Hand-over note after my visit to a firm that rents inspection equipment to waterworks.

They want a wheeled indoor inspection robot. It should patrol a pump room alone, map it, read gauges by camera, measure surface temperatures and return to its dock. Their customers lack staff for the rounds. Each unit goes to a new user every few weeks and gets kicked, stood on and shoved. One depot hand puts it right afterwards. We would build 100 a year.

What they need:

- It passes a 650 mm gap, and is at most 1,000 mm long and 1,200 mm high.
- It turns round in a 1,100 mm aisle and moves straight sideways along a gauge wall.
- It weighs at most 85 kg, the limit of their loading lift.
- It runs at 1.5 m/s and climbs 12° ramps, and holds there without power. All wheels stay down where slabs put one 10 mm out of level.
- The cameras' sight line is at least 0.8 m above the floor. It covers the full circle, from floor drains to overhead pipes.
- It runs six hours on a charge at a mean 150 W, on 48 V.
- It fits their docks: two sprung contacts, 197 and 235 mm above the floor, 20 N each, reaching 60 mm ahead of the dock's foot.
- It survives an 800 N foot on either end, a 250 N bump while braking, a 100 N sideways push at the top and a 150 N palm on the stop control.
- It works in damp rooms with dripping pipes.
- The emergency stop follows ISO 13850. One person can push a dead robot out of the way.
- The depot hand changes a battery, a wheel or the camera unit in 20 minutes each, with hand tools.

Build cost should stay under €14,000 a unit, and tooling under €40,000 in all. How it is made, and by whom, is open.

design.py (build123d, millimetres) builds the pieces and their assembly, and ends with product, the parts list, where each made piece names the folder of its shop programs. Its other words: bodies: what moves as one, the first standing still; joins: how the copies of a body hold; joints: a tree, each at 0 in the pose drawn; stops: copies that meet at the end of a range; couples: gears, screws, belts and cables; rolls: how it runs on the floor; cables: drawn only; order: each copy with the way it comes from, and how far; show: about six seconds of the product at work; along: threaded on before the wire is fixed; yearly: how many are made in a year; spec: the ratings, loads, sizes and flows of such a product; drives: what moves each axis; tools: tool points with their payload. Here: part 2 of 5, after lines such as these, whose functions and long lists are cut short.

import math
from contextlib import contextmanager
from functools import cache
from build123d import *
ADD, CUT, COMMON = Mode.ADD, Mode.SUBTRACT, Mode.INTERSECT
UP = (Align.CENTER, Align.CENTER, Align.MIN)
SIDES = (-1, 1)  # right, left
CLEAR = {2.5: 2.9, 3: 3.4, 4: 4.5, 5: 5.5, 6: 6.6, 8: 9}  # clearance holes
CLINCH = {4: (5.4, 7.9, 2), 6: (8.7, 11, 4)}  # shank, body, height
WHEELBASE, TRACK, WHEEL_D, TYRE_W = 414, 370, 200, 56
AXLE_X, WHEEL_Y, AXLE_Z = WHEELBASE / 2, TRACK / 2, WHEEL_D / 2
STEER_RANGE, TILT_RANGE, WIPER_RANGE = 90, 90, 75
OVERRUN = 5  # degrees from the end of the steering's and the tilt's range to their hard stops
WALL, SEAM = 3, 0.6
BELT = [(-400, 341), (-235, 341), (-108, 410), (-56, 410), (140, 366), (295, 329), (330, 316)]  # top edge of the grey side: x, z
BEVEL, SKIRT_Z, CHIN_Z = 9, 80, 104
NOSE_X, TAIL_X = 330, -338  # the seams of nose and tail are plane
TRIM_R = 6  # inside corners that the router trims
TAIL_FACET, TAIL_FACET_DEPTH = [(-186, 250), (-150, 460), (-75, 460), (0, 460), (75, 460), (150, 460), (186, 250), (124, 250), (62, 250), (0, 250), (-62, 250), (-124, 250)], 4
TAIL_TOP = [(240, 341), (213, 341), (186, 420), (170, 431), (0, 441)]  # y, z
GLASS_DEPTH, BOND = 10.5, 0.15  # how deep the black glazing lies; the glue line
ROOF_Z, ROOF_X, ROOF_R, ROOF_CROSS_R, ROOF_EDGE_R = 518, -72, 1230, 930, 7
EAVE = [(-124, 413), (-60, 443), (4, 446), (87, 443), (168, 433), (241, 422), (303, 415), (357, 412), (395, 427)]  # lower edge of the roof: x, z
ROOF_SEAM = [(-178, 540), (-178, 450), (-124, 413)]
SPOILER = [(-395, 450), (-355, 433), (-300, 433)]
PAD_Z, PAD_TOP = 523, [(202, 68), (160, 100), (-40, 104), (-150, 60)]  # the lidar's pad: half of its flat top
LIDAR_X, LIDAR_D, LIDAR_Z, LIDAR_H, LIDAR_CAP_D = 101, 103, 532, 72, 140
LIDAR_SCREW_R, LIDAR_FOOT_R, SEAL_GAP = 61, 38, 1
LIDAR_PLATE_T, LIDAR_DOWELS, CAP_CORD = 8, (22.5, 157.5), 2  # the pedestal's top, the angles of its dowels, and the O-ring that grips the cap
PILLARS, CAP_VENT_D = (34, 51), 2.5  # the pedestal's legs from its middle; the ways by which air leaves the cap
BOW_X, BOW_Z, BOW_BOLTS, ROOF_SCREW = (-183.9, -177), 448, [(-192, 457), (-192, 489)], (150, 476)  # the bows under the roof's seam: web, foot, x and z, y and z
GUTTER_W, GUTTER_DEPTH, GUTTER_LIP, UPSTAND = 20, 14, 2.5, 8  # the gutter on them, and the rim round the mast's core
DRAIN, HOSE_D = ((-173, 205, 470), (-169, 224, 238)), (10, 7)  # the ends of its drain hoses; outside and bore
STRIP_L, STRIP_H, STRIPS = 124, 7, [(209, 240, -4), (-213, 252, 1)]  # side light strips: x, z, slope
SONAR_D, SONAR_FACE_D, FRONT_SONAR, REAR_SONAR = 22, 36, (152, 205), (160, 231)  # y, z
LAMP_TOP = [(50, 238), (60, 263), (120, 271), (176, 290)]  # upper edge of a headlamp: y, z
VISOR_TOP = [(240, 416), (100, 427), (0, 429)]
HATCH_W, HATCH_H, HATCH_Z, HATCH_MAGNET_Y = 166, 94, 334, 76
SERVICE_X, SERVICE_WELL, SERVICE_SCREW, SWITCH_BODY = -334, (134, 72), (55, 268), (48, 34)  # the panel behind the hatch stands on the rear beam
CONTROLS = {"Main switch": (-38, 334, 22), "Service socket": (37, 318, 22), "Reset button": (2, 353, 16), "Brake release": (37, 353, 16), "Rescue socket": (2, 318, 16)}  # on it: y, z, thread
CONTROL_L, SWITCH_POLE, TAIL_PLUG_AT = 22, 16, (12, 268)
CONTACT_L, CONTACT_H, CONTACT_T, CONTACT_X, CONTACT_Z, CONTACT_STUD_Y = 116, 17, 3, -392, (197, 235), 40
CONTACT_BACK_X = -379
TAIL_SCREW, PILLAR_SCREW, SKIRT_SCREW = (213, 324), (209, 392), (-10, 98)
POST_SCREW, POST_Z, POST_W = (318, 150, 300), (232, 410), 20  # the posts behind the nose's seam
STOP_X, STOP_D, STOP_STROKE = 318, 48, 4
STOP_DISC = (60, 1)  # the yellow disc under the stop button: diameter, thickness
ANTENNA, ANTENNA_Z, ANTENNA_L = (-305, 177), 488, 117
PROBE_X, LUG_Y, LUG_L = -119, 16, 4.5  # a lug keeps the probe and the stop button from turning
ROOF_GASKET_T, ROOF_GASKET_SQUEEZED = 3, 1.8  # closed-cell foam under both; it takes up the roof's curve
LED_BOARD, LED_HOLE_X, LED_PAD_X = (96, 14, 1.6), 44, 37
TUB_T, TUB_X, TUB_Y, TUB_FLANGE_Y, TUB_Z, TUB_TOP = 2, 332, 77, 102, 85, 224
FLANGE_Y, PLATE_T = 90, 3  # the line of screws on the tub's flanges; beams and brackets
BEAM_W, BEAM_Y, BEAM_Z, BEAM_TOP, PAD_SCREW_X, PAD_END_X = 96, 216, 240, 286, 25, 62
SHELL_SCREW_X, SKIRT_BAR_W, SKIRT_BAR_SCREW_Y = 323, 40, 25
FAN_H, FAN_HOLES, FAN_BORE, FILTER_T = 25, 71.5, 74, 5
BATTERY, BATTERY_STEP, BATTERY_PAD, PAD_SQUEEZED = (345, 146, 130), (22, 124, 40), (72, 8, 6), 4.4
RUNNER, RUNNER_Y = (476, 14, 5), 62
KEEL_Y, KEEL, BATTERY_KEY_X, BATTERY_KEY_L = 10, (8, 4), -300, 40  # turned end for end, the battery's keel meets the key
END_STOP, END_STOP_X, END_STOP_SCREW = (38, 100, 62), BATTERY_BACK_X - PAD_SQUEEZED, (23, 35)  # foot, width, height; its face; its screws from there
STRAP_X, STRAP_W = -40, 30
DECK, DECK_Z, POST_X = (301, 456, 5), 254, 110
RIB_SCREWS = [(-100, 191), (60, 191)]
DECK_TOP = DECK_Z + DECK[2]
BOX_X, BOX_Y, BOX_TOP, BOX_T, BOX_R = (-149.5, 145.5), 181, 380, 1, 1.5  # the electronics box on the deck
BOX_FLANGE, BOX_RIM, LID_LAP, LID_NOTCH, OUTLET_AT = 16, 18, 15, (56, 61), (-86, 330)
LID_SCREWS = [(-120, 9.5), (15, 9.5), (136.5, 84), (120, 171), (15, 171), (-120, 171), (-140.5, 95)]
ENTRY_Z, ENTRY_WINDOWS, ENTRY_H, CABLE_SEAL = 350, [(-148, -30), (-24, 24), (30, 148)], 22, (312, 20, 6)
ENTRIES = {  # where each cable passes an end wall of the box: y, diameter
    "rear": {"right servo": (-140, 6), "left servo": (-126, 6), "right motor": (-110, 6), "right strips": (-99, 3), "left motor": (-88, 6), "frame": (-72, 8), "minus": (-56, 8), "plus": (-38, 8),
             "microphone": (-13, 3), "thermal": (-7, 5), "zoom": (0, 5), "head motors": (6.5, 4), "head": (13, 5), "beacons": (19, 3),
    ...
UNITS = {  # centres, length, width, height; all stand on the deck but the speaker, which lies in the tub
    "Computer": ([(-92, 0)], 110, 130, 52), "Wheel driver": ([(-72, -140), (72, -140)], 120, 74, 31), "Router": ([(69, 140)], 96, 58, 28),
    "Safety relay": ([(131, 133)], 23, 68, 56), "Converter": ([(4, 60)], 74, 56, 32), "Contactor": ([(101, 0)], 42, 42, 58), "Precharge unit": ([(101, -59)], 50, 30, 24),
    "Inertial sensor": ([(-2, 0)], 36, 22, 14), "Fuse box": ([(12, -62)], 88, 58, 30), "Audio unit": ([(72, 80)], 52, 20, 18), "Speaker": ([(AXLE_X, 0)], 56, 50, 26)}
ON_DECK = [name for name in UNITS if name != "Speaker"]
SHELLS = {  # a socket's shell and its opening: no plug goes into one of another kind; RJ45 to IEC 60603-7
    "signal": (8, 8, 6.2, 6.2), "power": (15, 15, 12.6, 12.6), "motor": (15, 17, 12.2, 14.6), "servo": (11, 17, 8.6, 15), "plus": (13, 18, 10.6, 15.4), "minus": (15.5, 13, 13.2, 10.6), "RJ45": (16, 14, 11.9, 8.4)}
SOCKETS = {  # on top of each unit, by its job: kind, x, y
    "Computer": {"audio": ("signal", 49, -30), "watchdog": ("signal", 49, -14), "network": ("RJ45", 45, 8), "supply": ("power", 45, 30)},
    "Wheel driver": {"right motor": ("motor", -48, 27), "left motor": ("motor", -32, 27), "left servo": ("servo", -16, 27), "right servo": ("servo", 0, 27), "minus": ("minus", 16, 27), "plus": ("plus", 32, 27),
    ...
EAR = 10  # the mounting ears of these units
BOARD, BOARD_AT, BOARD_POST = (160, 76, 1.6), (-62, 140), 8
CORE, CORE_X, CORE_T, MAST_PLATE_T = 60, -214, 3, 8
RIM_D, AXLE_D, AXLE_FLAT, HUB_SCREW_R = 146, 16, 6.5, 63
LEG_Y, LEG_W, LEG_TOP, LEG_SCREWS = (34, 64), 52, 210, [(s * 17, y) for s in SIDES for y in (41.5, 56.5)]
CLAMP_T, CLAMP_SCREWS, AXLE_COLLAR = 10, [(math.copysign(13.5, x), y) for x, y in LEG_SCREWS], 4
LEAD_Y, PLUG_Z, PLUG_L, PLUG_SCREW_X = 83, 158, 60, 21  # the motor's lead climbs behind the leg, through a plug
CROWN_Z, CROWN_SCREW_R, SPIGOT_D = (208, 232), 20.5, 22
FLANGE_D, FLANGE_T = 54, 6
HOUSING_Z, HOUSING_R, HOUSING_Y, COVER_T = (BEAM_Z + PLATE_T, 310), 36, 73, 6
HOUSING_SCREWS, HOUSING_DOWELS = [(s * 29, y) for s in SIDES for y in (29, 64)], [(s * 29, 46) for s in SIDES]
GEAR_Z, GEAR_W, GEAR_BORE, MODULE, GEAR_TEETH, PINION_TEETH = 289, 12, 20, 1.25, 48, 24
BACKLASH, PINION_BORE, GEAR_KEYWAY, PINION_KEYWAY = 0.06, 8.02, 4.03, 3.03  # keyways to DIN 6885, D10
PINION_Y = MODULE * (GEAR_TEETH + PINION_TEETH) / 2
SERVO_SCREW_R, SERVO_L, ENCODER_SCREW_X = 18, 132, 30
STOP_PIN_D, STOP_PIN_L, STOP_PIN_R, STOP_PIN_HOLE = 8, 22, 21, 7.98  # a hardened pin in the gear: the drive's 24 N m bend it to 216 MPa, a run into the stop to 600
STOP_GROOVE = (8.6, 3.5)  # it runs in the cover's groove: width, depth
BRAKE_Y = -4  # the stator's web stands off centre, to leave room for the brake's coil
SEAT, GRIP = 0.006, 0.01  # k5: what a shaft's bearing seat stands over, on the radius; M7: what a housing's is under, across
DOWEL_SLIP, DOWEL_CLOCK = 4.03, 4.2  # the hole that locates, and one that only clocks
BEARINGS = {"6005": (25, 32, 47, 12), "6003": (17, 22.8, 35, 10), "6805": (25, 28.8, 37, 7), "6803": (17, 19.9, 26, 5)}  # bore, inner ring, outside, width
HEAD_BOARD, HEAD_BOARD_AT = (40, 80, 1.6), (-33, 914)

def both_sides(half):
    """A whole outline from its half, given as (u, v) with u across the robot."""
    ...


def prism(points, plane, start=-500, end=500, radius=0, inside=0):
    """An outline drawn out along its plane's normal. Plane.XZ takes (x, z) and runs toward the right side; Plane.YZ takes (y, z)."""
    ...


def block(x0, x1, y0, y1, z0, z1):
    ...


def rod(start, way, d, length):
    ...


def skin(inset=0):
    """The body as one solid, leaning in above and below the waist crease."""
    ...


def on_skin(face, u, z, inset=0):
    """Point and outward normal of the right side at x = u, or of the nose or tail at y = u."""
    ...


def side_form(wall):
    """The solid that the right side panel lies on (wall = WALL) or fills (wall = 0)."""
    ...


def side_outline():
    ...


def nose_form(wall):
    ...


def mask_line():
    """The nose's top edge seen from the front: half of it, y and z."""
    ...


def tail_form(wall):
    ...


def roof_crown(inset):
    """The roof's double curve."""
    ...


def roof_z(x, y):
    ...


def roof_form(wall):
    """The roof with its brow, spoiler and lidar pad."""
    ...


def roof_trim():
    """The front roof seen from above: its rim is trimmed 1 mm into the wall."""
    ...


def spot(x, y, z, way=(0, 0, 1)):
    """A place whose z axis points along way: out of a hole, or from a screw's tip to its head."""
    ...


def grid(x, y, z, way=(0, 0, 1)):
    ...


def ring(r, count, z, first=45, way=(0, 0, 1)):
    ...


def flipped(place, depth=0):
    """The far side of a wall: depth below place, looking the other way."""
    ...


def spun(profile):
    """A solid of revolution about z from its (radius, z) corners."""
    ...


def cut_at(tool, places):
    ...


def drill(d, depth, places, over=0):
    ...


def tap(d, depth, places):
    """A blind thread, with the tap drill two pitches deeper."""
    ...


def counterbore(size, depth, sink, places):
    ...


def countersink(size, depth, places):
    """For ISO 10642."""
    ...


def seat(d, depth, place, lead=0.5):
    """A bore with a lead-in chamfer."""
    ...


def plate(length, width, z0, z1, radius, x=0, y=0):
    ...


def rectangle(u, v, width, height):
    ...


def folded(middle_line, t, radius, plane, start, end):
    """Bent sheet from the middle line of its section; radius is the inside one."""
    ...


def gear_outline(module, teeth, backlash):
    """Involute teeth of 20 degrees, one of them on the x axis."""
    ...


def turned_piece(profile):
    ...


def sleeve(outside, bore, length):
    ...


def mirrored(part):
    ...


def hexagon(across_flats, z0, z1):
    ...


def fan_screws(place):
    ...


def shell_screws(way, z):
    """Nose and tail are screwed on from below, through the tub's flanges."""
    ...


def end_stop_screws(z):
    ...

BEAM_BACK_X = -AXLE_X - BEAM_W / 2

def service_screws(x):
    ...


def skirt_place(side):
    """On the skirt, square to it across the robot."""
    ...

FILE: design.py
def make_battery_runner():
    with BuildPart() as runner:
        add(plate(*RUNNER[:2], 0, RUNNER[2], 4))
    return runner.part


def make_battery_key():
    with BuildPart() as key:
        add(plate(BATTERY_KEY_L, RUNNER[1], 0, RUNNER[2], 4))
    return key.part


def make_battery_pad():
    with BuildPart() as pad:
        add(plate(*BATTERY_PAD[:2], 0, BATTERY_PAD[2], 3))
    return pad.part


def make_battery_stop():
    """It presses the battery against the pads on the pivot cheek."""
    (foot, width, height), m, floor = END_STOP, PLATE_T / 2, TUB_Z + TUB_T
    with BuildPart() as stop:
        add(folded([(END_STOP_X - foot, floor + m), (END_STOP_X - m, floor + m), (END_STOP_X - m, floor + height)], PLATE_T, PLATE_T, Plane.XZ, -width / 2, width / 2))
        drill(CLEAR[6], PLATE_T, end_stop_screws(floor))
    return stop.part


def make_battery_strap():
    """It ties the tub's flanges; the battery slides under it."""
    with BuildPart() as strap:
        add(plate(STRAP_W, 2 * TUB_FLANGE_Y, TUB_TOP, TUB_TOP + TUB_T, 4))
        drill(CLEAR[6], TUB_T, [spot(0, s * FLANGE_Y, TUB_TOP + TUB_T) for s in SIDES])
    return strap.part


def unit_ears(name):
    """The screw holes of a unit, about its centre: through ears on two opposite sides."""
    _, length, width, _ = UNITS[name]
    if name == "Wheel driver":
        return [(a * (length + EAR) / 2, b * 24) for a in SIDES for b in SIDES]
    return [(a * 35, b * (width + EAR) / 2) for a in SIDES for b in SIDES] if name == "Computer" else [(0, b * (width + EAR) / 2) for b in SIDES]


def unit_screws(name, z):
    return [spot(x + dx, y + dy, z) for x, y in UNITS[name][0] for dx, dy in unit_ears(name)]


def board_screws(z):
    return [Pos(*BOARD_AT, 0) * place for place in grid(BOARD[0] / 2 - 5, BOARD[1] / 2 - 5, z)]


def pillar_screws(z):
    return [Pos(LIDAR_X, 0, 0) * place for place in grid(*PILLARS, z)]


def lidar_screws(z, x=LIDAR_X):
    return [Pos(x, 0, 0) * place for place in ring(LIDAR_SCREW_R, 4, z, 0)]


def lidar_dowels(z, x=LIDAR_X):
    """Both lie on one side, so that the lidar fits one way only."""
    return [Pos(x, 0, 0) * ring(LIDAR_SCREW_R, 1, z, angle)[0] for angle in LIDAR_DOWELS]


def rib_screws(z):
    return [spot(x, s * y, z) for x, y in RIB_SCREWS for s in SIDES]


def box_screws(z):
    return [spot(x - way * BOX_RIM / 2, s * RIB_SCREWS[0][1], z) for way, x in zip(SIDES, BOX_X) for s in SIDES]


def make_deck():
    """It is the floor of the electronics box."""
    length, width, t = DECK
    with BuildPart() as deck:
        add(plate(length, width, DECK_Z, DECK_TOP, 8))
        add(plate(9, 30, DECK_Z, DECK_TOP, 3, length / 2, 0), mode=CUT)  # round the pivot pin's head
        add([plate(150, 56, DECK_Z, DECK_TOP, 10, 35, s * width / 2) for s in SIDES], mode=CUT)  # between the side ribs' gussets
        drill(CLEAR[6], t, grid(POST_X, FLANGE_Y, DECK_TOP))
        drill(CLEAR[5], t, pillar_screws(DECK_TOP))
        drill(4, t, [place for name in ON_DECK for place in unit_screws(name, DECK_TOP)] + rib_screws(DECK_TOP) + box_screws(DECK_TOP))
        drill(3, t, board_screws(DECK_TOP))
    return deck.part


INLET, OUTLET = spot(LIDAR_X, 0, BOX_TOP), spot(OUTLET_AT[0], -BOX_Y, OUTLET_AT[1], (0, -1, 0))
BOX_ENDS = {"rear": Pos(BOX_X[0], 0, 0) * Rot(0, 0, 180), "front": Pos(BOX_X[1], 0, 0)}


def box_rivets(ends):
    return [end * spot(-9, s * BOX_Y, z, (0, s, 0)) for end in ends for s in SIDES for z in (DECK_TOP + 18, BOX_TOP - 14)]


def lid_outline(side, inset):
    """A lid's corners, round the lidar's pillars; drawn in by the lap, they are its opening."""
    edge, (x, y) = BOX_RIM - LID_LAP + inset, LID_NOTCH
    rear, front, outer = BOX_X[0] + edge, BOX_X[1] - edge, BOX_Y - edge
    return [(u, side * v) for u, v in ((rear, edge), (x - inset, edge), (x - inset, y + inset), (front, y + inset), (front, outer), (rear, outer))]


def lid_screws(side, z):
    return [spot(x, side * y, z) for x, y in LID_SCREWS]


def make_box_hood():
    """The fan on its top blows filtered air in, so that every gap leaks outward."""
    m = BOX_T / 2
    with BuildPart() as hood:
        add(folded(both_sides([(BOX_Y + BOX_FLANGE, DECK_TOP + m), (BOX_Y - m, DECK_TOP + m), (BOX_Y - m, BOX_TOP - m)]), BOX_T, BOX_R, Plane.YZ, *BOX_X))
        for side in SIDES:
            add(prism(lid_outline(side, LID_LAP), Plane.XY, BOX_TOP - BOX_T, BOX_TOP, 6, 6), mode=CUT)
            drill(CLINCH[4][0], BOX_T, lid_screws(side, BOX_TOP))
        cut_at(hexagon(12.8, -BOX_T, 0), pillar_screws(BOX_TOP))
        drill(FAN_BORE, BOX_T, [INLET, OUTLET])
        drill(CLINCH[4][0], BOX_T, fan_screws(OUTLET))
        drill(CLEAR[4], BOX_T, fan_screws(INLET))
        drill(CLEAR[5], BOX_T, rib_screws(DECK_TOP + BOX_T) + box_screws(DECK_TOP + BOX_T))
        drill(3.1, BOX_T, box_rivets(BOX_ENDS.values()))
    return hood.part


def make_box_wall():
    """An end of the box; its outer face is x = 0."""
    m, top = BOX_T / 2, BOX_TOP - BOX_T
    line = both_sides([(BOX_Y - BOX_T - m, -BOX_FLANGE), (BOX_Y - BOX_T - m, -m)])
    with BuildPart() as wall:
        add(folded([(x, y) for y, x in line], BOX_T, BOX_R, Plane.XY, DECK_TOP + 0.2, top - BOX_R))
        add(block(-BOX_T, 0, 6 - BOX_Y, BOX_Y - 6, top - BOX_R, top - 0.1))
        add([prism(rectangle((a + b) / 2, ENTRY_Z, b - a, ENTRY_H), Plane.YZ, -BOX_T, 0, radius=4) for a, b in ENTRY_WINDOWS], mode=CUT)
        drill(3.1, 2 * BOX_T, box_rivets([Location()]))
    return wall.part


def make_box_lid():
    """Drawn as the left one, about the middle of its thickness; turned over, it is the right one."""
    with BuildPart() as lid:
        add(prism(lid_outline(1, 0), Plane.XY, -BOX_T / 2, BOX_T / 2, 5, 3))
        drill(CLEAR[4], BOX_T, lid_screws(1, BOX_T / 2))
    return lid.part


def cable_seal(end):
    """One of two lips that close round the cables; the plugs are pushed through between them."""
    length, height, t = CABLE_SEAL
    with BuildPart() as lip:
        add(block(-t / 2, t / 2, -length / 2, length / 2, 0, height))
        for y, d in ENTRIES[end].values():
            drill(d, t, [spot(t / 2, y, 0, (1, 0, 0))])
    return lip.part


def make_rear_cable_seal():
    return cable_seal("rear")


def make_front_cable_seal():
    return cable_seal("front")


def terminal(kind):
    """A keyed socket, an SMA jack, or an M5 stud with its nut for ring terminals."""
    if kind == "SMA":
        return rod((0, 0, 0), (0, 0, 1), 6.35, 8) + hexagon(8, 0, 2)
    if kind == "stud":
        return rod((0, 0, 0), (0, 0, 1), 11, 3) + rod((0, 0, 0), (0, 0, 1), 5, 16) + hexagon(8, 9, 13)
    length, width, u, v = SHELLS[kind]
    return plate(length, width, -7, 5, 1) - prism([(-u / 2, -v / 2), (u / 2, -v / 2), (u / 2, v / 2), (1.3 - u / 2, v / 2), (-u / 2, v / 2 - 1.3)], Plane.XY, 0, 5)


def deck_unit(name):
    _, length, width, height = UNITS[name]
    ears = unit_ears(name)
    reach = [max(max(abs(p[k]) for p in ears) * 2 + EAR, size) for k, size in enumerate((length, width))]
    with BuildPart() as unit:
        add(plate(*reach, 0, 2, 3))
        add(rod((0, 0, 0), (0, 0, 1), length, height) if name == "Contactor" else plate(length, width, 0, height, 3))
        if name in ("Computer", "Wheel driver", "Converter"):  # cooling fins
            add([block(-length / 2, length / 2, y - 2, y + 2, height - 6, height) for y in range(8 - width // 2, width // 2 - 7, 8)], mode=CUT)
        if name == "Speaker":
            add(Pos(0, -6, 0) * spun([(0, height - 9), (8, height - 9), (17, height), (0, height)]), mode=CUT)
        if name == "Fuse box":  # the cover over its six blade fuses
            add(plate(54, 18, height, height + 8, 2, -5))
        add([Pos(x, y, height) * terminal(kind) for kind, x, y in SOCKETS[name].values()])
        drill(CLEAR[4], 2, [spot(x, y, 2) for x, y in ears])
    return unit.part


def make_terminal_cap():
    """It covers a stud with its lug; the lead leaves toward -x."""
    with BuildPart() as cap:
        add(spun([(5.4, 0), (7.5, 0), (7.5, 17), (6, 19), (0, 19), (0, 17), (5.4, 17)]))
        drill(8.4, 6, [spot(-8, 0, 6, (-1, 0, 0))])
    return cap.part


def bare_board(size, holes, d):
    with BuildPart() as board:
        add(plate(size[0], size[1], 0, size[2], 2))
        drill(d, size[2], [spot(x, y, size[2]) for x, y in holes])
    return board.part


def make_control_board():
    return bare_board(BOARD, rectangle(0, 0, BOARD[0] - 10, BOARD[1] - 10), 3.2)


def make_lamp_board():
    return bare_board(LED_BOARD, [(s * LED_HOLE_X, 0) for s in SIDES], 2.4)


HEAD_BOARD_HOLES = rectangle(0, 0, HEAD_BOARD[0] - 8, HEAD_BOARD[1] - 8)


def make_head_board():
    return bare_board(HEAD_BOARD, HEAD_BOARD_HOLES, 3.2)


# ======== Wheel module

def about_axle(profile):
    """(radius, y) corners revolved about the axle."""
    return Pos(0, 0, AXLE_Z) * Rot(-90, 0, 0) * spun(profile)


def hub_screws(y):
    return [Pos(0, 0, AXLE_Z) * Rot(90, 0, 0) * place for place in ring(HUB_SCREW_R, 6, -y, 15)]


def make_tyre():
    half, rim, r = TYRE_W / 2, RIM_D / 2, WHEEL_D / 2
    with BuildPart() as tyre:
        with BuildSketch(Plane.XY.offset(AXLE_Z)):
            with BuildLine():
                Polyline((r - 20, -half), (rim, 2 - half), (rim, half - 2), (r - 20, half))
                for s in SIDES:
                    ThreePointArc((r - 20, s * half), (r - 8.5, s * (half - 4)), (r - 2, s * (half - 14)))
                ThreePointArc((r - 2, 14 - half), (r, 0), (r - 2, half - 14))
            make_face()
        revolve(axis=Axis((0, 0, AXLE_Z), (0, 1, 0)))
    return tyre.part


def make_hub_rotor():
    """The rim with its magnet ring and inboard wall."""
    rim = RIM_D / 2
    with BuildPart() as rotor:
        add(about_axle([(57.5, -22), (67, -22), (67, -26), (rim, -26), (rim, 26), (24, 26), (22, 31), (9, 31), (9, 29), (17.5, 29), (17.5, 19), (24, 19), (26, 22), (57.5, 22)]))
        drill(4, 10, hub_screws(-22))
    return rotor.part


def make_hub_cover():
    with BuildPart() as cover:
        add(about_axle([(0, -32), (22, -32), (40, -30), (44, -26), (66.9, -26), (66.9, -22), (26, -22), (24, -18), (17.5, -18), (17.5, -28), (13, -28), (13, -29), (0, -29)]))
        drill(CLEAR[4], 4, hub_screws(-26))
    return cover.part


def make_hub_stator():
    """The wound core on its hollow axle. The flat ends short of the axle's end, so that the clamp plate in it also keeps the wheel from sliding out."""
    end = LEG_Y[1] + AXLE_COLLAR
    with BuildPart() as stator:
        add(about_axle([(0, -28), (8.5, -28), (8.5, -18), (10.5, -18), (10.5, BRAKE_Y - 8), (36, BRAKE_Y - 8), (36, -17), (52, -17), (52, -13), (57, -13), (57, 13), (52, 13), (52, 17), (36, 17), (36, BRAKE_Y),
                        (10.5, BRAKE_Y), (10.5, 19), (8.5, 19), (8.5, LEG_Y[0]), (AXLE_D / 2 - 0.02, LEG_Y[0]), (AXLE_D / 2 - 0.02, end), (4, end), (4, 0), (0, 0)]))
        add(block(-10, 10, LEG_Y[0], LEG_Y[1], AXLE_Z - 10, AXLE_Z - AXLE_FLAT), mode=CUT)
        add([Pos(0, 0, AXLE_Z) * Rot(0, 360 * k / 27, 0) * block(41, 58, -18, 18, -1, 1) for k in range(27)], mode=CUT)
    return stator.part


def make_hub_brake():
    """Coil, springs, armature and counter plate, on the stator's web: 400 N on two linings at radius 29 give 8 N m."""
    with BuildPart() as brake:
        add(about_axle([(10.5, BRAKE_Y), (35.5, BRAKE_Y), (35.5, 18.5), (26, 18.5), (26, 16.6), (33, 16.6), (33, 14.4), (10.5, 14.4)]))
    return brake.part


def make_hub_brake_disc():
    """The lined disc, driven by the rotor's bearing boss."""
    with BuildPart() as disc:
        add(about_axle([(19, 14.5), (32, 14.5), (32, 16.5), (24, 16.5), (24, 19), (19, 19)]))
    return disc.part


def motor_plug_screws(y):
    return [spot(s * PLUG_SCREW_X, y, PLUG_Z, (0, 1, 0)) for s in SIDES]


def make_motor_plug():
    """Mated, on its foot. The motor's own lead ends here, so a wheel comes off without a wire being drawn."""
    with BuildPart() as plug:
        add(prism(rectangle(0, PLUG_Z, LEG_W, 12), Plane.XZ, -LEG_Y[1] - 3, -LEG_Y[1], radius=3))
        add(block(-4, 4, LEG_Y[1], LEAD_Y, PLUG_Z - 6, PLUG_Z + 6))
        add([rod((0, LEAD_Y, PLUG_Z - PLUG_L / 2), (0, 0, 1), 13, PLUG_L), rod((0, LEAD_Y, PLUG_Z - 20), (0, 0, 1), 16, 28)])
        drill(CLEAR[4], 3, motor_plug_screws(LEG_Y[1] + 3))
    return plug.part


def make_fork_leg():
    foot = AXLE_Z - AXLE_FLAT + 0.5  # the clamp plate bears on the axle's flat alone
    with BuildPart() as leg:
        add(block(-LEG_W / 2, LEG_W / 2, *LEG_Y, foot, LEG_TOP))
        add([rod((0, LEG_Y[0], AXLE_Z), (0, 1, 0), AXLE_D, 40), block(-AXLE_D / 2, AXLE_D / 2, *LEG_Y, foot, AXLE_Z)], mode=CUT)
        add(prism(rectangle(0, 153, 32, 66), Plane.XZ, radius=10), mode=CUT)
        tap(6, 14, [spot(x, y, LEG_TOP) for x, y in LEG_SCREWS])
        tap(5, 12, [spot(x, y, foot, (0, 0, -1)) for x, y in CLAMP_SCREWS])
        tap(4, 9, motor_plug_screws(LEG_Y[1]))
    return leg.part


def make_axle_clamp():
    """It lies in the axle's flat. Four screws of 5.5 kN bend it to 196 MPa."""
    top = AXLE_Z - AXLE_FLAT
    with BuildPart() as clamp:
        add(plate(LEG_W - 6, LEG_Y[1] - LEG_Y[0] - 0.6, top - CLAMP_T, top, 3, 0, sum(LEG_Y) / 2))
        drill(CLEAR[5], CLAMP_T, [spot(x, y, top) for x, y in CLAMP_SCREWS])
    return clamp.part


def make_fork_crown():
    low, high = CROWN_Z
    with BuildPart() as crown:
        add(prism(rectangle(0, (LEG_Y[1] - LEG_W / 2) / 2, LEG_W, LEG_Y[1] + LEG_W / 2), Plane.XY, low, high))
        fillet(crown.edges().filter_by(Axis.Z).group_by(Axis.Y)[0], 16)
        add(block(-LEG_W, LEG_W, *LEG_Y, low, LEG_TOP), mode=CUT)  # the leg's shoulder
        add(block(-5.5, 5.5, 0, LEG_Y[1], low, low + 13), mode=CUT)  # the cable's way
        seat(SPIGOT_D, high - low, spot(0, 0, high))
        counterbore(5, high - low, 9, ring(CROWN_SCREW_R, 4, low, way=(0, 0, -1)))
        counterbore(6, high - low, 8, [spot(x, y, high) for x, y in LEG_SCREWS])
        drill(4, 8, [spot(0, -CROWN_SCREW_R, high)])
    return crown.part


CABLE_Z = CROWN_Z[0] + 6.5


def make_cable_grip():
    """Squeezed into the crown's cable way, it keeps the steering's twist off the motor's lead."""
    with BuildPart() as grip:
        add(block(-5.7, 5.7, 50, 60, LEG_TOP - 0.2, LEG_TOP + 11.2))
        drill(5.9, 10, [spot(0, 60, CABLE_Z, (0, 1, 0))])
    return grip.part


SHAFT_TOP = HOUSING_Z[1] + COVER_T + 14
KEY_L, KEY_Z = 12, GEAR_Z + 1 + GEAR_W / 2  # a 4 mm key, since the shaft is hollow


def key_shape(width, length, depth):
    """A round-ended key that stands along z, depth thick toward -x."""
    return prism(rectangle(0, 0, width, length), Plane.YZ, -depth, 0, radius=width / 2 - 0.01)


def make_steering_shaft():
    z, neck, top = CROWN_Z[1], GEAR_BORE / 2, HOUSING_Z[1] - 0.5
    with BuildPart() as shaft:
        add(spun([(6, z - 3), (10.48, z - 3), (10.98, z - 2.5), (10.98, z), (FLANGE_D / 2, z), (FLANGE_D / 2, z + FLANGE_T), (15, z + FLANGE_T), (15, HOUSING_Z[0]), (12.5 + SEAT, HOUSING_Z[0]),
                  (12.5 + SEAT, GEAR_Z - 1), (12, GEAR_Z - 0.5), (neck, GEAR_Z - 0.5), (neck, top - 0.7), (neck - 0.7, top), (8.5, top), (8.5, SHAFT_TOP - 0.5), (8, SHAFT_TOP), (6, SHAFT_TOP)]))
        drill(5, FLANGE_T, ring(CROWN_SCREW_R, 4, z, way=(0, 0, -1)))
        drill(4, FLANGE_T, [spot(0, -CROWN_SCREW_R, z, (0, 0, -1))])
        add(Pos(neck + 1.5, 0, KEY_Z) * key_shape(4, KEY_L, 4), mode=CUT)
    return shaft.part


def make_cable_bush():
    """Slit, with a bell mouth: the motor's harness turns in it, clear of the steel."""
    return turned_piece([(4, -8), (5.7, -8), (6.05, -7), (6.05, 0), (8, 0), (8, 3), (6, 3), (4.5, 1.5), (4, 0)])


def make_gear_key():
    with BuildPart() as key:
        add(key_shape(4, KEY_L, 4))
    return key.part


def make_bearing_spacer():
    return sleeve(30, 25.2, GEAR_Z - HOUSING_Z[0] - 24)


def make_steering_gear():
    with BuildPart() as gear:
        add(Solid.extrude(Pos(0, 0, 1) * gear_outline(MODULE, GEAR_TEETH, BACKLASH), (0, 0, GEAR_W)))
        Cylinder(15, 1, align=UP)
        drill(GEAR_BORE + 0.03, GEAR_W + 1, [spot(0, 0, GEAR_W + 1)])
        add(block(0, GEAR_BORE / 2 + 1.8, -GEAR_KEYWAY / 2, GEAR_KEYWAY / 2, 0, GEAR_W + 1), mode=CUT)
        drill(STOP_PIN_HOLE, GEAR_W + 1, [spot(0, -STOP_PIN_R, GEAR_W + 1)])
    return gear.part


def make_steering_pinion():
    with BuildPart() as pinion:
        add(Solid.extrude(gear_outline(MODULE, PINION_TEETH, BACKLASH), (0, 0, GEAR_W + 1)))
        drill(PINION_BORE, GEAR_W + 1, [spot(0, 0, GEAR_W + 1)])
        add(block(0, 5.4, -PINION_KEYWAY / 2, PINION_KEYWAY / 2, 0, GEAR_W + 1), mode=CUT)
    return pinion.part


def make_shaft_nut():
    with BuildPart() as nut:
        add(sleeve(32, GEAR_BORE, 6))
        add([Rot(0, 0, a) * block(14, 17, -2, 2, 0, 6) for a in range(0, 360, 90)], mode=CUT)
    return nut.part


def housing_outline(z0, z1):
    with BuildSketch(Plane.XY.offset(z0)) as section:
        Circle(HOUSING_R)
        Rectangle(2 * HOUSING_R, HOUSING_Y, align=(Align.CENTER, Align.MIN))
        fillet(section.vertices().group_by(Axis.Y)[-1], 8)
    return Solid.extrude(section.sketch.face(), (0, 0, z1 - z0))


def make_steering_housing():
    low, high = HOUSING_Z
    _, _, outside, width = BEARINGS["6005"]
    with BuildPart() as housing:
        add(housing_outline(low, high))
        drill(2 * HOUSING_R - 7, high - GEAR_Z, [spot(0, 0, high)])
        drill(36, high - low, [spot(0, PINION_Y, high)])
        add(plate(44, 41, low, GEAR_Z - 6, 10, 0, PINION_Y + 2.5), mode=CUT)  # to save weight
        drill(outside - 6, high - low, [spot(0, 0, high)])
        seat(outside - GRIP, width, spot(0, 0, GEAR_Z))
        seat(outside - GRIP, width, spot(0, 0, low, (0, 0, -1)))
        drill(CLEAR[6], high - low, [spot(x, y, high) for x, y in HOUSING_SCREWS])
        drill(4, 8, [spot(x, y, high) for x, y in HOUSING_DOWELS])
    return housing.part


def servo_screws(z):
    return [Pos(0, PINION_Y, 0) * place for place in ring(SERVO_SCREW_R, 4, z, way=(0, 0, -1))]

def make_gear_cover():
    low, high = HOUSING_Z[1], HOUSING_Z[1] + COVER_T
    (width, depth), swing = STOP_GROOVE, STEER_RANGE + OVERRUN - math.degrees((STOP_GROOVE[0] - STOP_PIN_D) / 2 / STOP_PIN_R)
    with BuildPart() as cover:
        add(housing_outline(low, high))
        with BuildSketch(Plane.XY.offset(low)):  # the groove's ends stop the steering
            SlotArc(Edge.make_three_point_arc(*(ring(STOP_PIN_R, 1, 0, k * swing - 90)[0].position for k in (-1, 0, 1))), width)
        extrude(amount=depth, mode=CUT)
        drill(18, COVER_T, [spot(0, 0, high)])
        seat(26, COVER_T, spot(0, PINION_Y, high))
        drill(CLEAR[6], COVER_T, [spot(x, y, high) for x, y in HOUSING_SCREWS])
        drill(DOWEL_SLIP, COVER_T, [spot(x, y, high) for x, y in HOUSING_DOWELS])
        drill(3, COVER_T, [spot(s * ENCODER_SCREW_X, 0, high) for s in SIDES])
        countersink(4, COVER_T, servo_screws(low))
    return cover.part


def make_steering_servo():
    """From its face at z = 0: gearbox, motor, driver."""
    with BuildPart() as servo:
        add([plate(42, 42, 0, 12, 4), rod((0, 0, 12), (0, 0, 1), 42, 36), plate(42, 42, 48, SERVO_L - 22, 5), plate(40, 40, SERVO_L - 22, SERVO_L, 3)])
        add(rod((0, 0, 0), (0, 0, -1), 25.96, 2))
        drill(8.1, 12, [spot(0, 0, -2, (0, 0, -1))])
        drill(4, 9, ring(SERVO_SCREW_R, 4, 0, way=(0, 0, -1)))
    return servo.part


SERVO_END = spot(0, 0, -25.7, (0, 0, -1))


def make_servo_output():
    with BuildPart() as shaft:
        add([rod((0, 0, 10), (0, 0, -1), 8, 35.7), rod((0, 0, -7), (0, 0, -1), 12, 6)])
        add(block(0, 5.2, -1.5, 1.5, -25, -14))
        drill(3, 9, [SERVO_END])
    return shaft.part


def make_end_washer():
    return sleeve(12, 3.2, 1)


def make_steering_encoder():
    with BuildPart() as case:
        add([rod((0, 0, 0), (0, 0, 1), 39, 8), plate(2 * ENCODER_SCREW_X + 8, 10, 0, 2, 4)])
        drill(22.1, 8, [spot(0, 0, 8)])
        drill(CLEAR[3], 2, [spot(s * ENCODER_SCREW_X, 0, 2) for s in SIDES])
    return case.part


ENCODER_SET_SCREW = spot(0, -12.5, 11, (0, -1, 0))


def make_encoder_hub():
    with BuildPart() as hub:
        add(spun([(8.51, 0), (11, 0), (11, 8), (12.5, 8), (12.5, 14), (8.51, 14)]))
        drill(3, 4.5, [ENCODER_SET_SCREW])
    return hub.part


# ======== Shell

def layer(outer, inner):
    """What lies between two depths under the skin."""
    return skin(outer) - skin(inner)


def skin_place(face, u, z, inset=0):
    p, n = on_skin(face, u, z, inset)
    return spot(*p, n)


def strip_place(strip, side):
    """The middle of a light strip: x along it, z out of the panel."""
    x, z, slope = strip
    p, n = on_skin("side", x, z)
    p, n = (Vector(v.X, -side * v.Y, v.Z) for v in (p, n))
    along = Vector(1, 0, math.tan(math.radians(slope)))
    return Location(Plane(p, x_dir=along - Vector(0, along.dot(n) / n.Y, 0), z_dir=n))


@cache
def make_right_side_panel():
    with BuildPart() as panel:
        add(side_form(0))
        add(side_form(WALL), mode=CUT)
        add(prism(side_outline(), Plane.XZ, 170, 300, inside=TRIM_R), mode=COMMON)
        for x, z, slope in STRIPS:
            add(Pos(x, 0, z) * Rot(0, -slope, 0) * prism(rectangle(0, 0, STRIP_L + 2, STRIP_H + 1.6), Plane.XZ, 200, 300, radius=4), mode=CUT)
        drill(CLEAR[4], 8, [skirt_place(-1)], over=5)
    return panel.part


def make_left_side_panel():
    return mirrored(make_right_side_panel())


def window_outline():
    top = [(x, z + 7) for x, z in EAVE[1:-2]]
    return [*[(x, z + SEAM) for x, z in BELT[2:]], (NOSE_X, top[-1][1]), *top[::-1], (BELT[2][0], top[0][1] - 22)]


@cache
def make_right_window():
    with BuildPart() as window:
        add(layer(GLASS_DEPTH, GLASS_DEPTH + WALL))
        add(prism(window_outline(), Plane.XZ, 100, 300, inside=TRIM_R), mode=COMMON)
    return window.part


def make_left_window():
    return mirrored(make_right_window())


@cache
def make_right_side_rib():
    """Bonded to the side panel and its window, and screwed to the deck."""
    z, behind_glass, flange = DECK_TOP, GLASS_DEPTH + WALL + BOND, BOX_Y + BOX_FLANGE + 0.5
    frame = [(-140, z), (140, z), (140, 424), (116, 426), (116, z + 26), (-46, z + 26), (-46, 438), (-70, 436), (-70, z + 26), (-116, z + 26), (-116, 330), (-140, 330)]
    with BuildPart() as rib:
        add(layer(17, 22) & prism(frame, Plane.XZ, 100, 300))
        add(layer(WALL + BOND, 19) & (block(-138, -118, -300, 0, z + 8, 326) + block(118, 138, -300, 0, z + 8, 326)))
        add(layer(behind_glass, 19) & (block(-68, -48, -300, 0, 416, 434) + block(118, 138, -300, 0, 382, 420)))
        add(skin(19) & block(-138, 138, -300, 7 - RIB_SCREWS[0][1], z, z + 5))
        add([block(-140, 140, -flange, 0, z, z + BOX_T), *(block(s * 128, s * 140, -flange, 0, z, z + 5) for s in SIDES)], mode=CUT)  # over the box's flange, clear of its screws
        add([skin(19) & prism([(-260, z), (-198, z), (-260, z + 44)], Plane.YZ, x, x + 4) for x in (-132, -60, 126)])
        drill(CLEAR[4], 5, [spot(x, -y, z + 5) for x, y in RIB_SCREWS])
    return rib.part


def make_left_side_rib():
    return mirrored(make_right_side_rib())


@cache
def make_right_front_post():
    """Bonded along the window's lower and front edge, to the side panel and to the side rib; the nose is screwed to its lug."""
    (x, y, z), (low, high), behind_glass = POST_SCREW, POST_Z, GLASS_DEPTH + WALL + BOND
    rear, front, (start, sill) = x - POST_W / 2, x + POST_W / 2, BELT[4]
    frame = [(start + 1, sill + 4), (BELT[5][0], BELT[5][1] + 4), (front, BELT[6][1] + 5), (front, high), (rear, high), (rear, BELT[5][1] + 16), (start + 1, sill + 20)]
    with BuildPart() as post:
        add(layer(behind_glass, 24) & prism(frame, Plane.XZ, 100, 300))
        add(layer(22 + BOND, 27) & block(start - 20, start + 16, -300, 0, sill + 5, sill + 15))
        add(layer(22, 29) & block(rear + 1, front - 5, -300, 0, low, BELT[5][1] + 10))
        add(layer(WALL + BOND, 24) & block(rear, front, -300, 0, low + 2, low + 40))
        add(skin(24) & block(rear + 2, front - 2, -300, 9 - y, z - 12, z))
        drill(5, 8, [spot(x, -y, z)])
    return post.part


def make_left_front_post():
    return mirrored(make_right_front_post())


@cache
def make_right_nose_post():
    """Bonded to the nose's and the visor's corner."""
    (x, y, z), (low, high), edge = POST_SCREW, POST_Z, NOSE_X + 2 * SEAM
    with BuildPart() as post:
        add(layer(18, 24) & block(edge, edge + 13, -300, -y - 5, low, high))
        add(layer(WALL + BOND, 20) & block(edge + 1, edge + 12, -300, -100, low + 2, low + 30))
        add(layer(GLASS_DEPTH + WALL + BOND, 20) & block(edge + 1, edge + 12, -300, -y - 6, BELT[6][1] + 6, high - 2))
        add(skin(20) & block(edge + 2, edge + 11, -300, 9 - y, z, z + 14))
        add(block(x - 8, edge + 4, -y - 9, 9 - y, z, z + 5))
        drill(CLEAR[4] + 0.5, 5, [spot(x, -y, z + 5)])
    return post.part


def make_left_nose_post():
    return mirrored(make_right_nose_post())


def corner_screws(side):
    return [skin_place("tail", side * y, z) for y, z in (TAIL_SCREW, PILLAR_SCREW)]


@cache
def make_right_corner_block():
    """Bonded into the side panel; it takes the screws of the tail and the roof pillar."""
    with BuildPart() as corner:
        add(layer(WALL + BOND, 12) & block(-400, -300, -300, -198, 290, 314))
        add(layer(WALL + BOND, 12) & block(-400, TAIL_X, -300, -198, 314, 333))
        add(layer(7, 12) & block(-400, TAIL_X, -300, -198, 333, 380))
        add(layer(WALL + BOND, 12) & block(-400, TAIL_X, -300, -198, 380, 404))
        drill(5, 12, [place * Pos(0, 0, -1) for place in corner_screws(-1)])
    return corner.part


def make_left_corner_block():
    return mirrored(make_right_corner_block())


STRIP_BOARD_DEPTH, SIDE_R = 11, 2700


def make_strip_lens():
    """Its bar shows through the panel's slot; the flange behind is bonded."""
    drum = lambda depth: rod((0, -20, -SIDE_R), (0, 1, 0), 2 * (SIDE_R - depth), 40)
    with BuildPart() as lens:
        add(plate(STRIP_L + 10, 16, -STRIP_BOARD_DEPTH, 0, 3) & drum(WALL + BOND))
        add(plate(STRIP_L, STRIP_H, -6, 1, 3.4) & drum(-0.4))
        add(plate(2 * LED_HOLE_X - 7, 13, -STRIP_BOARD_DEPTH, 2.5 - STRIP_BOARD_DEPTH, 1), mode=CUT)
        drill(1.7, 5.8, [spot(s * LED_HOLE_X, 0, -STRIP_BOARD_DEPTH, (0, 0, -1)) for s in SIDES])
    return lens.part


def sonar_places(face):
    y, z = FRONT_SONAR if face == "nose" else REAR_SONAR
    return [skin_place(face, s * y, z) for s in SIDES]


def make_sonar_sleeve():
    r = SONAR_D / 2
    return turned_piece([(8.3, -8), (r, -8), (r + 1.5, -4.5), (r + 1.5, -3), (r, -3), (r, 0.5), (SONAR_FACE_D / 2, 0.5), (SONAR_FACE_D / 2, 1.5), (13, 4.5), (8.3, 4.5)])


def make_sonar():
    return turned_piece([(0, -24), (8.5, -24), (8.5, 4), (7.5, 5), (0, 5)])


def make_nose_panel():
    top = mask_line()
    with BuildPart() as panel:
        add(nose_form(0))
        add(nose_form(WALL), mode=CUT)
        add(prism(both_sides([(250, CHIN_Z), (250, top[0][1]), *top]), Plane.YZ, NOSE_X + SEAM, 420, inside=TRIM_R), mode=COMMON)
        drill(SONAR_D, 10, sonar_places("nose"), over=5)
    return panel.part


def above_mask(gap):
    """The nose's top edge, lifted by a gap."""
    half = [(y - gap * min(y / 180, 1) * 0.9, z + gap) for y, z in mask_line()]
    return half


def make_visor():
    edge = above_mask(1)
    notch = [(y, z) for y, z in LAMP_TOP[::-1]]
    half = [*VISOR_TOP[::-1], (VISOR_TOP[0][0], edge[0][1]), edge[0], *notch[:-1], (LAMP_TOP[0][0], edge[-1][1])]
    with BuildPart() as visor:
        add(layer(GLASS_DEPTH, GLASS_DEPTH + WALL))
        add(prism(half + [(-y, z) for y, z in half[:0:-1]], Plane.YZ, NOSE_X + SEAM, 420, inside=TRIM_R), mode=COMMON)
    return visor.part


def lamp_board_place(side):
    """The LED board behind a headlamp: z looks at the lens."""
    a, b = (on_skin("nose", side * y, z, 24)[0] for y, z in ((62, 253), (146, 266)))
    along = (b - a).normalized()
    return Location(Plane((a + b) / 2, x_dir=along, z_dir=along.cross(Vector(0, 0, side))))


@cache
def make_left_headlamp():
    edge = above_mask(1.2)
    pane = [(LAMP_TOP[0][0] + 1, edge[-1][1]), *[p for p in edge[-2:1:-1] if p[0] > 70], (LAMP_TOP[3][0] - 2, LAMP_TOP[3][1] - 3), *[(y + 0.8, z - 2) for y, z in LAMP_TOP[2:0:-1]]]
    flange = [(42, 243), (125, 247), (150, 262), (172, 292), (168, 298), (116, 281), (52, 272)]
    with BuildPart() as lamp:
        add(layer(GLASS_DEPTH - 0.5, 16) & prism(pane, Plane.YZ, NOSE_X, 420))
        add(layer(GLASS_DEPTH + WALL + BOND, 17) & prism(flange, Plane.YZ, NOSE_X, 420))
        add(skin(15) & lamp_board_place(1) * block(-50, 50, -8, 8, 0, 30))
        add(lamp_board_place(1) * plate(2 * LED_HOLE_X - 7, 13, 0, 2.5, 1), mode=CUT)
        drill(1.7, 5.8, [lamp_board_place(1) * spot(s * LED_HOLE_X, 0, 0, (0, 0, -1)) for s in SIDES])
    return lamp.part


def make_right_headlamp():
    return mirrored(make_left_headlamp())


def shell_arms(way, reach):
    """Two arms that lie on the tub's flanges."""
    return [skin(reach) & prism([(way * x, z) for x, z in ((SHELL_SCREW_X - 10, TUB_TOP), (TUB_X + 2, TUB_TOP), (410, 186), (410, TUB_TOP + 8), (SHELL_SCREW_X - 10, TUB_TOP + 8))],
                                Plane.XZ, s * FLANGE_Y - 9, s * FLANGE_Y + 9) for s in SIDES]


def make_nose_bracket():
    """Bonded to nose and visor, and screwed to the tub; its fork carries the roof beside the stop button."""
    half = [(99.5, 188), (99.5, 234), (24, 234), (18, 340), (50, 396), (50, 460), (26, 460), (26, 400), (0, 372)]
    with BuildPart() as bracket:
        add(layer(17, 22) & prism(both_sides(half), Plane.YZ, 300, 420) & roof_crown(WALL + 0.1))
        add(layer(WALL + BOND, 19) & (block(300, 420, -98, -38, 190, 212) + block(300, 420, 38, 98, 190, 212)))
        add(layer(GLASS_DEPTH + WALL + BOND, 19) & (block(300, 420, -16, 16, 262, 336) + block(300, 420, -48, -28, 402, 420) + block(300, 420, 28, 48, 402, 420)))
        add(shell_arms(1, 19))
        drill(7, 8, shell_screws(1, TUB_TOP))
    return bracket.part


def hatch_prism(grow):
    return prism(rectangle(0, HATCH_Z, HATCH_W + 2 * grow, HATCH_H + 2 * grow), Plane.YZ, -420, -300, radius=8 + grow)


def make_tail_panel():
    with BuildPart() as panel:
        add(tail_form(0))
        add(tail_form(WALL), mode=CUT)
        add(prism(both_sides([(260, CHIN_Z), (260, TAIL_TOP[0][1]), *TAIL_TOP[1:]]), Plane.YZ, -420, TAIL_X - SEAM, inside=TRIM_R), mode=COMMON)
        add([hatch_prism(0)] + [prism(rectangle(0, z, CONTACT_L + 2, CONTACT_H + 2), Plane.YZ, -420, -300, radius=4) for z in CONTACT_Z], mode=CUT)
        drill(SONAR_D, 10, sonar_places("tail"), over=5)
        drill(CLEAR[4], 8, [corner_screws(s)[0] for s in SIDES], over=5)
    return panel.part


def contact_studs(x, heights=CONTACT_Z):
    return [spot(x, s * CONTACT_STUD_Y, z, (1, 0, 0)) for z in heights for s in SIDES]


def make_tail_bracket():
    """Bonded to the tail and screwed to the tub; it also insulates the charging strips."""
    with BuildPart() as bracket:
        add(skin(6) & block(-420, CONTACT_BACK_X, -104, 104, 184, 246))
        add(layer(WALL + BOND, 8) & (block(-420, -300, -102, -68, 188, 238) + block(-420, -300, 68, 102, 188, 238)))
        add([prism(rectangle(0, z, CONTACT_L, CONTACT_H), Plane.YZ, CONTACT_X, CONTACT_BACK_X, radius=3) for z in CONTACT_Z])
        add(shell_arms(-1, 7))
        drill(7, 8, shell_screws(-1, TUB_TOP))
        drill(CLEAR[4], 20, contact_studs(CONTACT_BACK_X))
    return bracket.part


def make_charging_strip():
    with BuildPart() as strip:
        add(plate(CONTACT_L, CONTACT_H, 0, CONTACT_T, 3))
        drill(4, CONTACT_T, [spot(s * CONTACT_STUD_Y, 0, CONTACT_T) for s in SIDES])
    return strip.part


def make_frame_lug():
    with BuildPart() as lug:
        add([rod((0, 0, 0), (0, 0, 1), 12, 1.5), block(0, 13, -4, 4, 0, 1.5), rod((14, 0, 0), (0, 0, 1), 9, 20)])
        drill(6.4, 1.5, [spot(0, 0, 1.5)])
    return lug.part


def make_ring_terminal():
    with BuildPart() as lug:
        add([rod((0, 0, 0), (0, 0, 1), 8, 0.8), block(0, 9, -2, 2, 0, 0.8), rod((7, 0, 2.4), (1, 0, 0), 4.6, 8)])
        drill(4.3, 0.8, [spot(0, 0, 0.8)])
    return lug.part


HATCH_DEPTH, HATCH_TIP_Z = TAIL_FACET_DEPTH + WALL, HATCH_Z + 15
TETHER = (58, HATCH_Z - 28)  # y and z of the cord that the open hatch hangs on


def hatch_magnets():
    return [skin_place("tail", s * HATCH_MAGNET_Y, HATCH_Z, HATCH_DEPTH + BOND) for s in SIDES]


def control_place(name):
    return spot(SERVICE_X, *CONTROLS[name][:2], (-1, 0, 0))


def make_service_panel():
    """It stays on the frame with all its leads when the tail comes off. A rim boxes in the main switch's body, and notches key the small controls."""
    (width, height), (screw_y, screw_z), x = SERVICE_WELL, SERVICE_SCREW, BEAM_BACK_X
    well = lambda grow, back: prism(rectangle(0, HATCH_Z, width + 2 * grow, height + 2 * grow), Plane.YZ, -420, back, radius=6 + grow)
    above = lambda z: block(-420, -300, -120, 120, z, 420)
    leg = [(SERVICE_X, HATCH_Z - 30), (x - 5, screw_z - 16), (x, screw_z - 16), (x, BEAM_TOP), (x - 5, BEAM_TOP + 10), (SERVICE_X, HATCH_Z + 24)]
    switch, body = control_place("Main switch"), SWITCH_BODY[0] + 0.5
    with BuildPart() as box:
        add([layer(HATCH_DEPTH + 1, 11) & hatch_prism(10), layer(HATCH_DEPTH + BOND, 10) & hatch_prism(-0.8)])
        add(skin(9) & well(2.5, SERVICE_X + WALL))
        add(layer(9, 13.5) & hatch_prism(10) & above(HATCH_TIP_Z - 5))
        add((hatch_prism(0) & above(HATCH_TIP_Z)) - skin(10.5), mode=CUT)  # a push on the hatch's top edge tips its lower edge out
        for s in SIDES:
            add(prism(leg, Plane.XZ, s * width / 2 - 2.5, s * width / 2 + 2.5))
            add(block(x - 5, x, s * (screw_y - 10), s * width / 2, screw_z - 16, BEAM_TOP))
        add(switch * (plate(body + 5, body + 5, -WALL - 6, -WALL, 6) - plate(body, body, -WALL - 6, -WALL, 4)))
        add(well(0, SERVICE_X), mode=CUT)
        for name, (_, _, d) in CONTROLS.items():
            drill(d + 0.4, WALL, [control_place(name)])
            if d < 22:
                add(control_place(name) * block(0, d / 2 + 1.8, -1.2, 1.2, -WALL, 0), mode=CUT)
        drill(CLEAR[6], 5, service_screws(x - 5))
        drill(2, WALL, [spot(SERVICE_X, *TETHER, (-1, 0, 0))])
        drill(6.2, 2, hatch_magnets(), over=1)
    return box.part


def tether_eye():
    return on_skin("tail", *TETHER, HATCH_DEPTH)[0] + Vector(3.5, 0, 0)


def make_hatch():
    x, y, z = tether_eye()
    with BuildPart() as hatch:
        add(layer(TAIL_FACET_DEPTH - 0.3, HATCH_DEPTH) & hatch_prism(-0.8))
        add(block(x - 5, x + 3, y - 1.5, y + 1.5, z - 3, z + 3))
        drill(2, 3, [spot(x, y + 1.5, z, (0, 1, 0))])
        drill(6.2, 2, [flipped(place) for place in hatch_magnets()], over=1)
    return hatch.part


def make_main_switch():
    side, depth = SWITCH_BODY
    with BuildPart() as switch:
        add([plate(side, side, -WALL - depth, -WALL, 4), rod((0, 0, -WALL), (0, 0, 1), 22, 11), plate(20, 7, 8, 20, 3)])
        add([flipped(Pos(s * SWITCH_POLE, 0, 0), WALL + depth) * terminal("plus") for s in SIDES])  # its shrouded terminals
    return switch.part


def small_control(front, mode=ADD):
    """A 16 mm barrel with its key, on a contact block."""
    with BuildPart() as control:
        add([rod((0, 0, -WALL), (0, 0, -1), 22, CONTROL_L), rod((0, 0, -WALL), (0, 0, 1), 16, 11), block(0, 9.5, -1, 1, -WALL, -0.3)])
        add(front, mode=mode)
    return control.part


def make_reset_button():
    return small_control(rod((0, 0, 8), (0, 0, 1), 12, 3))


def make_brake_release():
    return small_control(plate(14, 5, 8, 18, 2))


def make_rescue_socket():
    return small_control(plate(10, 6, -2, 8, 2), CUT)


def make_service_socket():
    with BuildPart() as socket:
        add([rod((0, 0, -WALL), (0, 0, -1), 28, 20), rod((0, 0, -WALL), (0, 0, 1), 22, 12)])
        add(block(-6, 6, -5, 5, -5, 10), mode=CUT)  # RJ45
    return socket.part


def roof_place(x):
    """On the roof's middle line, square to it."""
    return spot(x, 0, roof_z(x, 0), (x - ROOF_X, 0, roof_z(x, 0) - ROOF_Z + ROOF_R))


def make_front_roof():
    with BuildPart() as roof:
        add(roof_form(0))
        add(roof_form(WALL), mode=CUT)
        add(prism([(-200, ROOF_SEAM[1][1]), ROOF_SEAM[1], *EAVE, (395, 540), (-200, 540)], Plane.XZ), mode=COMMON)
        add(prism(roof_trim(), Plane.XY, 400, 540), mode=COMMON)
        drill(8.3, WALL, lidar_screws(PAD_Z))
        drill(6, WALL, lidar_dowels(PAD_Z))
        drill(20, WALL, [spot(LIDAR_X, 0, PAD_Z)])
        drill(CLEAR[6], WALL, [spot(PROBE_X, 0, PAD_Z)])
        drill(22.5, 6, [roof_place(STOP_X)], over=3)
        drill(3.2, 6, [place * Pos(0, LUG_Y, 0) for place in (spot(PROBE_X, 0, PAD_Z), roof_place(STOP_X))], over=3)
    return roof.part


def roof_screw(side, x):
    return spot(x, side * ROOF_SCREW[0], ROOF_SCREW[1], (1, 0, 0))


def bow_bolts(y, x0=0):
    return [spot(x - x0, y, z, (0, y, 0)) for x, z in BOW_BOLTS]


def drain_place(side):
    """The top of a drain hose: z runs down it."""
    top, end = (Vector(x, side * y, z) for x, y, z in DRAIN)
    return spot(*top, end - top)


BOW_CHEEK_Y = CORE / 2 + 9


@cache
def make_right_roof_bow():
    """Bolted to the mast's core, it carries both roofs at their seam; its gutter falls outward to a drain."""
    (back, web), lip, near, drain = BOW_X, GUTTER_LIP, -BOND / 2, drain_place(-1)
    front, r, core_back = back + GUTTER_W, HOSE_D[1] / 2, CORE_X - CORE / 2
    with BuildPart() as bow:
        add(block(back, front, -240, near, 460, 540) - roof_crown(GUTTER_DEPTH + WALL))
        add(prism([(near, BOW_Z), (-BOW_CHEEK_Y, BOW_Z), (-ROOF_SCREW[0], ROOF_SCREW[1] - 9), (-196, ROOF_SCREW[1]), (-196, 540), (near, 540)], Plane.YZ, back, web))
        add(prism([(web, BOW_Z), (BOW_BOLTS[0][0] - 10, BOW_Z), (core_back - 6, 490), (core_back - 6, 540), (web, 540)], Plane.XZ, CORE / 2, BOW_CHEEK_Y))
        add(roof_form(WALL + 0.1), mode=COMMON)
        add(drain * spun([(0, -5), (6, -5), (6, 0), (r + 0.1, 0), (r + 0.1, 10), (r - 0.3, 12), (0, 12)]))
        add(block(back + lip, front - lip, -212, 0, 460, 540) - roof_crown(GUTTER_DEPTH), mode=CUT)
        drill(4.4, 22, [drain * Pos(0, 0, 12)])
        drill(CLEAR[5], 9, bow_bolts(-BOW_CHEEK_Y))
        drill(CLEAR[5], web - back, [roof_screw(-1, web)])
    return bow.part


def make_left_roof_bow():
    return mirrored(make_right_roof_bow())


def make_drain_hose():
    return sleeve(*HOSE_D, round(math.dist(*DRAIN)))


@cache
def make_right_rear_roof():
    """Half of the rear roof with its pillar and spoiler; it lies on the roof bow and is screwed to it. Split in the middle for the printer."""
    lip = [(x, z + 2 * SEAM) for x, z in BELT[:2]] + [(ROOF_SEAM[2][0] - 2 * SEAM, 403)]
    behind = prism([*lip, *[(x - SEAM, z) for x, z in ROOF_SEAM[::-1]], (-400, 540)], Plane.XZ, BOND / 2, 300)
    band, (x, y), edge, soffit = SPOILER[-1][1], ANTENNA, ROOF_SEAM[0][0] - SEAM, TAIL_TOP[-1][1] + 2
    (lug_y, lug_z), bow, cut_out = ROOF_SCREW, BOW_X[0], lambda gap, front: block(CORE_X - CORE / 2 - gap, front, -CORE / 2 - gap, -BOND / 2, 460, 540)
    tail_room = [(-y - SEAM * 2, z) for y, z in TAIL_TOP[1:4]] + [(-171, 460), (0, 460), (0, 300), (-TAIL_TOP[1][0] - SEAM * 2, 300)]
    with BuildPart() as half:
        add((roof_form(0) - roof_form(WALL)) & prism([*SPOILER, (-100, band), (-100, 540), (-395, 540)], Plane.XZ))
        add((layer(0.1, WALL) & block(-400, -100, -300, -150, 330, band + 4)) - prism(tail_room, Plane.YZ, -420, -280))
        add((roof_form(1) - roof_crown(14)) & block(-372, -240, -3, 0, 460, 540))  # the rib that the halves are bonded by
        add((roof_form(1) - skin(9)) & block(-400, -300, -171, 0, soffit, soffit + WALL))  # it closes the spoiler over the tail
        add(behind, mode=COMMON)
        add((roof_crown(2) - roof_crown(7)) & block(edge - 2, edge, -208, -CORE / 2, 400, 540))  # the drip edge, over the gutter
        add((roof_crown(-UPSTAND) - roof_crown(2)) & cut_out(6, edge))
        add(roof_crown(2) & prism([(bow, lug_z - 6), (bow - 11, lug_z - 6), (bow - 40, 510), (bow, 510)], Plane.XZ, lug_y - 6, lug_y + 6))
        drill(5.1, 9, [roof_screw(-1, bow)])
        add((roof_crown(-4) - roof_crown(2)) & plate(58, 50, 400, 540, 5, x - 2, -y))
        add(rod((x, -y, ANTENNA_Z - 18), (0, 0, 1), 16, 18))
        drill(6.5, 18, [spot(x, -y, ANTENNA_Z)])
        add(cut_out(3, -100), mode=CUT)
        drill(CLEAR[4], 6, corner_screws(-1)[1:], over=3)
    return half.part


def make_left_rear_roof():
    return mirrored(make_right_rear_roof())


def make_antenna():
    return turned_piece([(0, -24), (3, -24), (3, 0), (6, 0), (6, 8), (5, 9), (4.5, 40), (3.5, ANTENNA_L - 2), (2, ANTENNA_L), (0, ANTENNA_L)])


def make_stop_button():
    """The fixed part: flange, threaded barrel and contact block."""
    r = STOP_D / 2 - 3
    with BuildPart() as button:
        add(spun([(0, -42), (10, -42), (10, -16), (11, -16), (11, 0), (r, 0), (r, 1), (7.1, 1), (7.1, -6), (8.6, -6), (8.6, -8 - STOP_STROKE), (0, -8 - STOP_STROKE)]))
        add(rod((0, LUG_Y, 0), (0, 0, -1), 3, LUG_L))
    return button.part


def make_stop_button_head():
    """A low mushroom that latches down; it is twisted free by its fluted rim."""
    r, z = STOP_D / 2, 1 + STOP_STROKE
    with BuildPart() as head:
        add(spun([(0, -8), (8.5, -8), (8.5, -6), (7, -6), (7, z), (r - 2.5, z), (r - 2.5, z - 0.6), (r, z - 0.6), (r, z + 3), (r - 2, z + 4.2), (r - 10, z + 5), (0, z + 5.3)]))
        drill(3, 8, ring(r + 0.8, 24, z + 6))
    return head.part


def make_climate_probe():
    with BuildPart() as probe:
        add([plate(20, 44, 0, 11, 5), rod((0, 0, 0), (0, 0, -1), 6, 10), rod((0, LUG_Y, 0), (0, 0, -1), 3, LUG_L)])
        add([block(-10, 10, y - 1.5, y + 1.5, 7, 11) for y in (-10, 0, 10)], mode=CUT)
    return probe.part


def roof_gasket(blank, bore):
    """Under a fitting on the roof, round its stud and its lug."""
    with BuildPart() as gasket:
        add(blank)
        drill(bore, ROOF_GASKET_T, [spot(0, 0, ROOF_GASKET_T)])
        drill(3, ROOF_GASKET_T, [spot(0, LUG_Y, ROOF_GASKET_T)])
    return gasket.part


def make_probe_gasket():
    return roof_gasket(plate(20, 44, 0, ROOF_GASKET_T, 5), 6)


def make_button_gasket():
    return roof_gasket(rod((0, 0, 0), (0, 0, 1), STOP_D - 5, ROOF_GASKET_T), 22)


def make_yellow_disc():
    """The stop button's background. Stuck to the roof, it follows the curve; the button's gasket lies on it."""
    d, t = STOP_DISC
    with BuildPart() as disc:
        add((roof_crown(-BOND - t) - roof_crown(-BOND)) & (roof_place(STOP_X) * rod((0, 0, -10), (0, 0, 1), d, 20)))
        drill(22.5, 6, [roof_place(STOP_X)], over=3)
        drill(3.2, 6, [roof_place(STOP_X) * Pos(0, LUG_Y, 0)], over=3)
    return disc.part


LIDAR_PLATE_Z = PAD_Z - WALL - LIDAR_PLATE_T
